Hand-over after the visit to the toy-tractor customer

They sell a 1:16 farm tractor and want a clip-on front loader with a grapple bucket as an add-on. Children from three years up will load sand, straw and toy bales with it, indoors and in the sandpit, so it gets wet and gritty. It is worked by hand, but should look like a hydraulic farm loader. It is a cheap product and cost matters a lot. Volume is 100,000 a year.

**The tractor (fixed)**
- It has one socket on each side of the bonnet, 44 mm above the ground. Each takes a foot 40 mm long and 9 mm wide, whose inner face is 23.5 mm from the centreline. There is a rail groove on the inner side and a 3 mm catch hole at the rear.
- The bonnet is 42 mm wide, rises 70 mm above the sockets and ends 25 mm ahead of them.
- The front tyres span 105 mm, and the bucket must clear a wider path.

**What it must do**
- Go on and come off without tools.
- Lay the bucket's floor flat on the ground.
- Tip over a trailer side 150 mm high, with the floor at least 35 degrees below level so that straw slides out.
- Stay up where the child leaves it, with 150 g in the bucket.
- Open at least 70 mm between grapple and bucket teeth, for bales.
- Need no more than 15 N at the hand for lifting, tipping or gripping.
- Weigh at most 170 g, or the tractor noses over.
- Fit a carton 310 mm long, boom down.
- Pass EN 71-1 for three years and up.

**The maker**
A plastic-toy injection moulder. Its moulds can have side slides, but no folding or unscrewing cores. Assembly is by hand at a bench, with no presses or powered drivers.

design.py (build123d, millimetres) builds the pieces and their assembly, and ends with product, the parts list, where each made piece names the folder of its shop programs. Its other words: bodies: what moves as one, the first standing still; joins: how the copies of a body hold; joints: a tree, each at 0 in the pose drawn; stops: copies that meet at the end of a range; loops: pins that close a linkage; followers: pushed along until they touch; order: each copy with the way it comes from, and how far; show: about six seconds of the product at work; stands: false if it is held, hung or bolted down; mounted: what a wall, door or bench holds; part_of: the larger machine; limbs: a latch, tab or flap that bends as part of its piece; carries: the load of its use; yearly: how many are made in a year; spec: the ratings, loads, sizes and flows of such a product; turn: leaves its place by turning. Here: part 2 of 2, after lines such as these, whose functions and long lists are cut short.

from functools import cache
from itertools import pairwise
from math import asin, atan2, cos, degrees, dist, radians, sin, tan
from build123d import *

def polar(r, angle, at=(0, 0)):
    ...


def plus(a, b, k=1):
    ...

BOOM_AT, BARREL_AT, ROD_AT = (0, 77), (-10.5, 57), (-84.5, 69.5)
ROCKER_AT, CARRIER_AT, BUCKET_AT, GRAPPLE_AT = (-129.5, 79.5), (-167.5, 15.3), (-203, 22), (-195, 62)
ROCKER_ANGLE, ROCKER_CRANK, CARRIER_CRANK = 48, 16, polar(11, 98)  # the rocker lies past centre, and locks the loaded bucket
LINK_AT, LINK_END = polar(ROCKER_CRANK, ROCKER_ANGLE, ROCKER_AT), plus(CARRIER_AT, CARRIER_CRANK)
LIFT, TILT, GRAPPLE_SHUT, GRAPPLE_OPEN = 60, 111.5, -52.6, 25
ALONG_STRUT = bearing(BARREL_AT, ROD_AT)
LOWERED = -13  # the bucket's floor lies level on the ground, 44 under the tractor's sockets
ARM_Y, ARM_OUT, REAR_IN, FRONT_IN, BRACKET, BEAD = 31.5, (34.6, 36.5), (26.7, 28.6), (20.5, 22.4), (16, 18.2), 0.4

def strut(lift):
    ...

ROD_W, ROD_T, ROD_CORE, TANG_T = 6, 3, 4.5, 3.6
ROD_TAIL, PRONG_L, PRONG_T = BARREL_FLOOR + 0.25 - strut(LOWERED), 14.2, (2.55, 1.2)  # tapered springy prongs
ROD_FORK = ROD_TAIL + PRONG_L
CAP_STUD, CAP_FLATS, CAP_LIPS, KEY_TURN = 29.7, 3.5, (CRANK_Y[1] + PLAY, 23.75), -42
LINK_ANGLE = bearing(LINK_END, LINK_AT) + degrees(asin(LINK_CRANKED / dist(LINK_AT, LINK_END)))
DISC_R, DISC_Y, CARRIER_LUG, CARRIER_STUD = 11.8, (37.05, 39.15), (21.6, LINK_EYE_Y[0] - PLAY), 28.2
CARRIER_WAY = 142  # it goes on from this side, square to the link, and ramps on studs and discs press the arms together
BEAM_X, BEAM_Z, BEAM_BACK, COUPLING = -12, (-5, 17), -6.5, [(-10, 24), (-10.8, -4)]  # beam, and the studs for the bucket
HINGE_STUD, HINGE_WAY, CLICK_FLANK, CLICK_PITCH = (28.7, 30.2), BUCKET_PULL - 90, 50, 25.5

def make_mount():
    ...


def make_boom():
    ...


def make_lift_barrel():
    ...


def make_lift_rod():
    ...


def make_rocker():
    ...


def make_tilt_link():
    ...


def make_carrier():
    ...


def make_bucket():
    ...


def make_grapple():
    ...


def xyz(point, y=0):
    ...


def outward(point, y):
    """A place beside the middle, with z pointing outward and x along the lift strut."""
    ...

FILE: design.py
if __name__ == "__main__":
    assembly = Compound(children=[
        Location() * make_mount(),  # Mount-1
        Location(xyz(BOOM_AT)) * make_boom(),  # Boom-1
        *[outward(BARREL_AT, way * ARM_Y) * make_lift_barrel() for way in (-1, 1)],  # Lift barrel
        *[outward(ROD_AT, way * ARM_Y) * make_lift_rod() for way in (-1, 1)],  # Lift rod
        Location(xyz(ROCKER_AT), (0, -ROCKER_ANGLE, 0)) * make_rocker(),  # Rocker-1
        Location(xyz(LINK_AT), (0, -LINK_ANGLE, 0)) * make_tilt_link(),  # Tilt link-1
        Location(xyz(CARRIER_AT)) * make_carrier(),  # Carrier-1
        Location(xyz(BUCKET_AT)) * make_bucket(),  # Bucket-1
        Location(xyz(GRAPPLE_AT)) * make_grapple(),  # Grapple-1
    ])

BLACK, GREY, SILVER = "#1e1e21 plastic", "#a2a3a5 plastic", "#b3bfca plastic"

MOULDINGS = {"Mount": BLACK, "Boom": BLACK, "Lift barrel": SILVER, "Lift rod": GREY, "Rocker": GREY, "Tilt link": GREY, "Carrier": GREY,
             "Bucket": BLACK, "Grapple": BLACK}
SIDES = (("near", 1, -1), ("far", 2, 1))
PRONGS = [{"name": f"{side} prong {k}", "of": f"Lift rod-{n}", "axis": [0, way * edge, 0], "range": [0, 5],
           "box": [[ROD_TAIL - 1, min(0, 5 * edge), -3], [ROD_FORK - 0.6, max(0, 5 * edge), 3]],
           "at": list((outward(ROD_AT, way * ARM_Y) * Pos(ROD_FORK - 0.6, edge * (ROD_W - PRONG_T[0]) / 2)).position)}
          for side, n, way in SIDES for k, edge in ((1, 1), (2, -1))]
DISCS = [{"name": f"{side} disc", "of": "Carrier-1", "axis": [0, 0, way], "range": [0, 5],
          "box": [[BEAM_BACK + 0.5, min(33 * way, 45 * way), -15], [15, max(33 * way, 45 * way), 20]],
          "at": xyz(plus(CARRIER_AT, (BEAM_BACK + 0.5, 0)), way * sum(DISC_Y) / 2)} for side, _, way in SIDES]


def hinge(name, on, moves, at, y=0, way=1, **more):
    return {"name": name, "type": "hinge", "on": on, "moves": moves, "at": xyz(at, y), "axis": [0, way, 0], **more}


def put(copy, angle, travel, **more):
    return {"put": [copy], "from": xyz(polar(1, angle)), "travel": travel, **more}


def turn(at, angle):
    return {"at": xyz(at), "axis": [0, -1, 0], "angle": angle}


product = {
    "name": "Toy front loader with grapple bucket",
    "yearly": 100000,
    "part_of": "toy tractor",
    "stands": False,
    "mounted": ["Mount-1"],
    "pieces": {name: {"folder": name.lower().replace(" ", "_"), "material": "ABS", "finish": finish} for name, finish in MOULDINGS.items()},
    "bodies": {"frame": ["Mount-1"], "boom": ["Boom-1"], "rocker": ["Rocker-1"], "link": ["Tilt link-1"],
               "bucket": ["Carrier-1", "Bucket-1"], "grapple": ["Grapple-1"],
               **{f"{side} {part}": [f"Lift {part}-{n}"] for side, n, _ in SIDES for part in ("barrel", "rod")}},
    "joins": [["Boom-1", "Mount-1", "snap"], ["Rocker-1", "Boom-1", "snap"], ["Carrier-1", "Boom-1", "snap"],
              ["Carrier-1", "Tilt link-1", "snap"], ["Bucket-1", "Carrier-1", "snap"], ["Grapple-1", "Bucket-1", "snap"],
              *(join for n in (1, 2) for join in ([f"Lift rod-{n}", f"Lift barrel-{n}", "snap"], [f"Lift barrel-{n}", "Mount-1", "snap"]))],
    "joints": [
        hinge("lift", "frame", "boom", BOOM_AT, range=[LOWERED, LIFT], holds_by=["near prong 1", "Lift barrel-1"]),
        *(hinge(f"{side} barrel", "frame", f"{side} barrel", BARREL_AT, way * ARM_Y) for side, _, way in SIDES),
        *({"name": f"{side} rod", "type": "slide", "on": f"{side} barrel", "moves": f"{side} rod", "at": xyz(ROD_AT, way * ARM_Y),
           "axis": xyz(polar(1, ALONG_STRUT)), "range": [strut(lift) - strut(0) for lift in (LOWERED, LIFT)]} for side, _, way in SIDES),
        hinge("tilt", "boom", "rocker", ROCKER_AT, way=-1, range=[0, TILT], holds_by=["near disc", "Boom-1"]),
        hinge("dump", "boom", "bucket", CARRIER_AT, way=-1),
        hinge("link", "bucket", "link", LINK_END),
        hinge("grapple", "bucket", "grapple", GRAPPLE_AT, range=[GRAPPLE_SHUT, GRAPPLE_OPEN], holds_by=["Grapple-1", "Bucket-1"])],
    "loops": [*({"between": [f"{side} rod", "boom"], "at": xyz(ROD_AT, way * ARM_Y), "axis": [0, 1, 0]} for side, _, way in SIDES),
              {"between": ["link", "rocker"], "at": xyz(LINK_AT), "axis": [0, 1, 0]}],
    # When lowered, the rods also bottom in their barrels; drawn out, they have no stop but the boom's
    # Pushed up within the linkage's play, the carrier's horns also stop on the boom, 0.7 degrees past tilt 0
    "stops": [*({"joint": "lift", "at": at, "between": ["Boom-1", "Mount-1"]} for at in (LOWERED, LIFT)),
              {"joint": "tilt", "at": 0, "between": ["Rocker-1", "Boom-1"]},
              {"joint": "tilt", "at": TILT, "between": ["Tilt link-1", "Boom-1"]},
              *({"joint": "grapple", "at": at, "between": ["Grapple-1", "Bucket-1"]} for at in (GRAPPLE_SHUT, GRAPPLE_OPEN))],
    "limbs": PRONGS + DISCS,
    "followers": [*({"joint": limb["name"], "between": [limb["name"], limb["of"].replace("rod", "barrel")], "toward": -1} for limb in PRONGS),
                  *({"joint": limb["name"], "between": [limb["name"], "Boom-1"], "toward": -1} for limb in DISCS)],

    "order": [
        {"put": ["Mount-1"]},
        *({"group": f"{side} strut", "steps": [{"put": [f"Lift barrel-{n}"]}, put(f"Lift rod-{n}", ALONG_STRUT, 55)]} for side, n, _ in SIDES),
        {"group": "arms", "steps": [{"put": ["Boom-1"]},
                                    *(put(f"@{side} strut", ALONG_STRUT - 180, 20, turn=turn(ROD_AT, -90)) for side, _, _ in SIDES)]},
        put("@arms", 85, 30),
        {"group": "linkage", "steps": [{"put": ["Tilt link-1"]}, put("Rocker-1", LINK_ANGLE - 90, 25, turn=turn(LINK_AT, KEY_TURN))]},
        put("@linkage", ROCKER_ANGLE + 90, 20),
        put("Carrier-1", CARRIER_WAY, 25),
        {"put": ["Bucket-1"], "turn": turn(plus(CARRIER_AT, COUPLING[0]), -18), "path": [xyz(polar(6, 72)), [-30, 0, 0]]},
        put("Grapple-1", HINGE_WAY, 25)],
    "carries": [{"on": ["Bucket-1"], "newtons": 1.5}],
    "spec": {"size": [270, None, None], "work": [{"drive": "tilt", "by": "finger", "out": "dump", "travel": 110}]},
    "show": [{"move": {"grapple": GRAPPLE_SHUT}, "seconds": 0.8}, {"move": {"lift": LIFT}, "seconds": 1.4},
             {"move": {"grapple": GRAPPLE_OPEN}, "seconds": 0.6}, {"move": {"tilt": TILT, "lift": LIFT}, "seconds": 1.2},
             {"move": {"tilt": 0, "lift": LIFT}, "seconds": 0.9}, {"move": {"lift": 0, "grapple": 0}, "seconds": 1.3}],
}
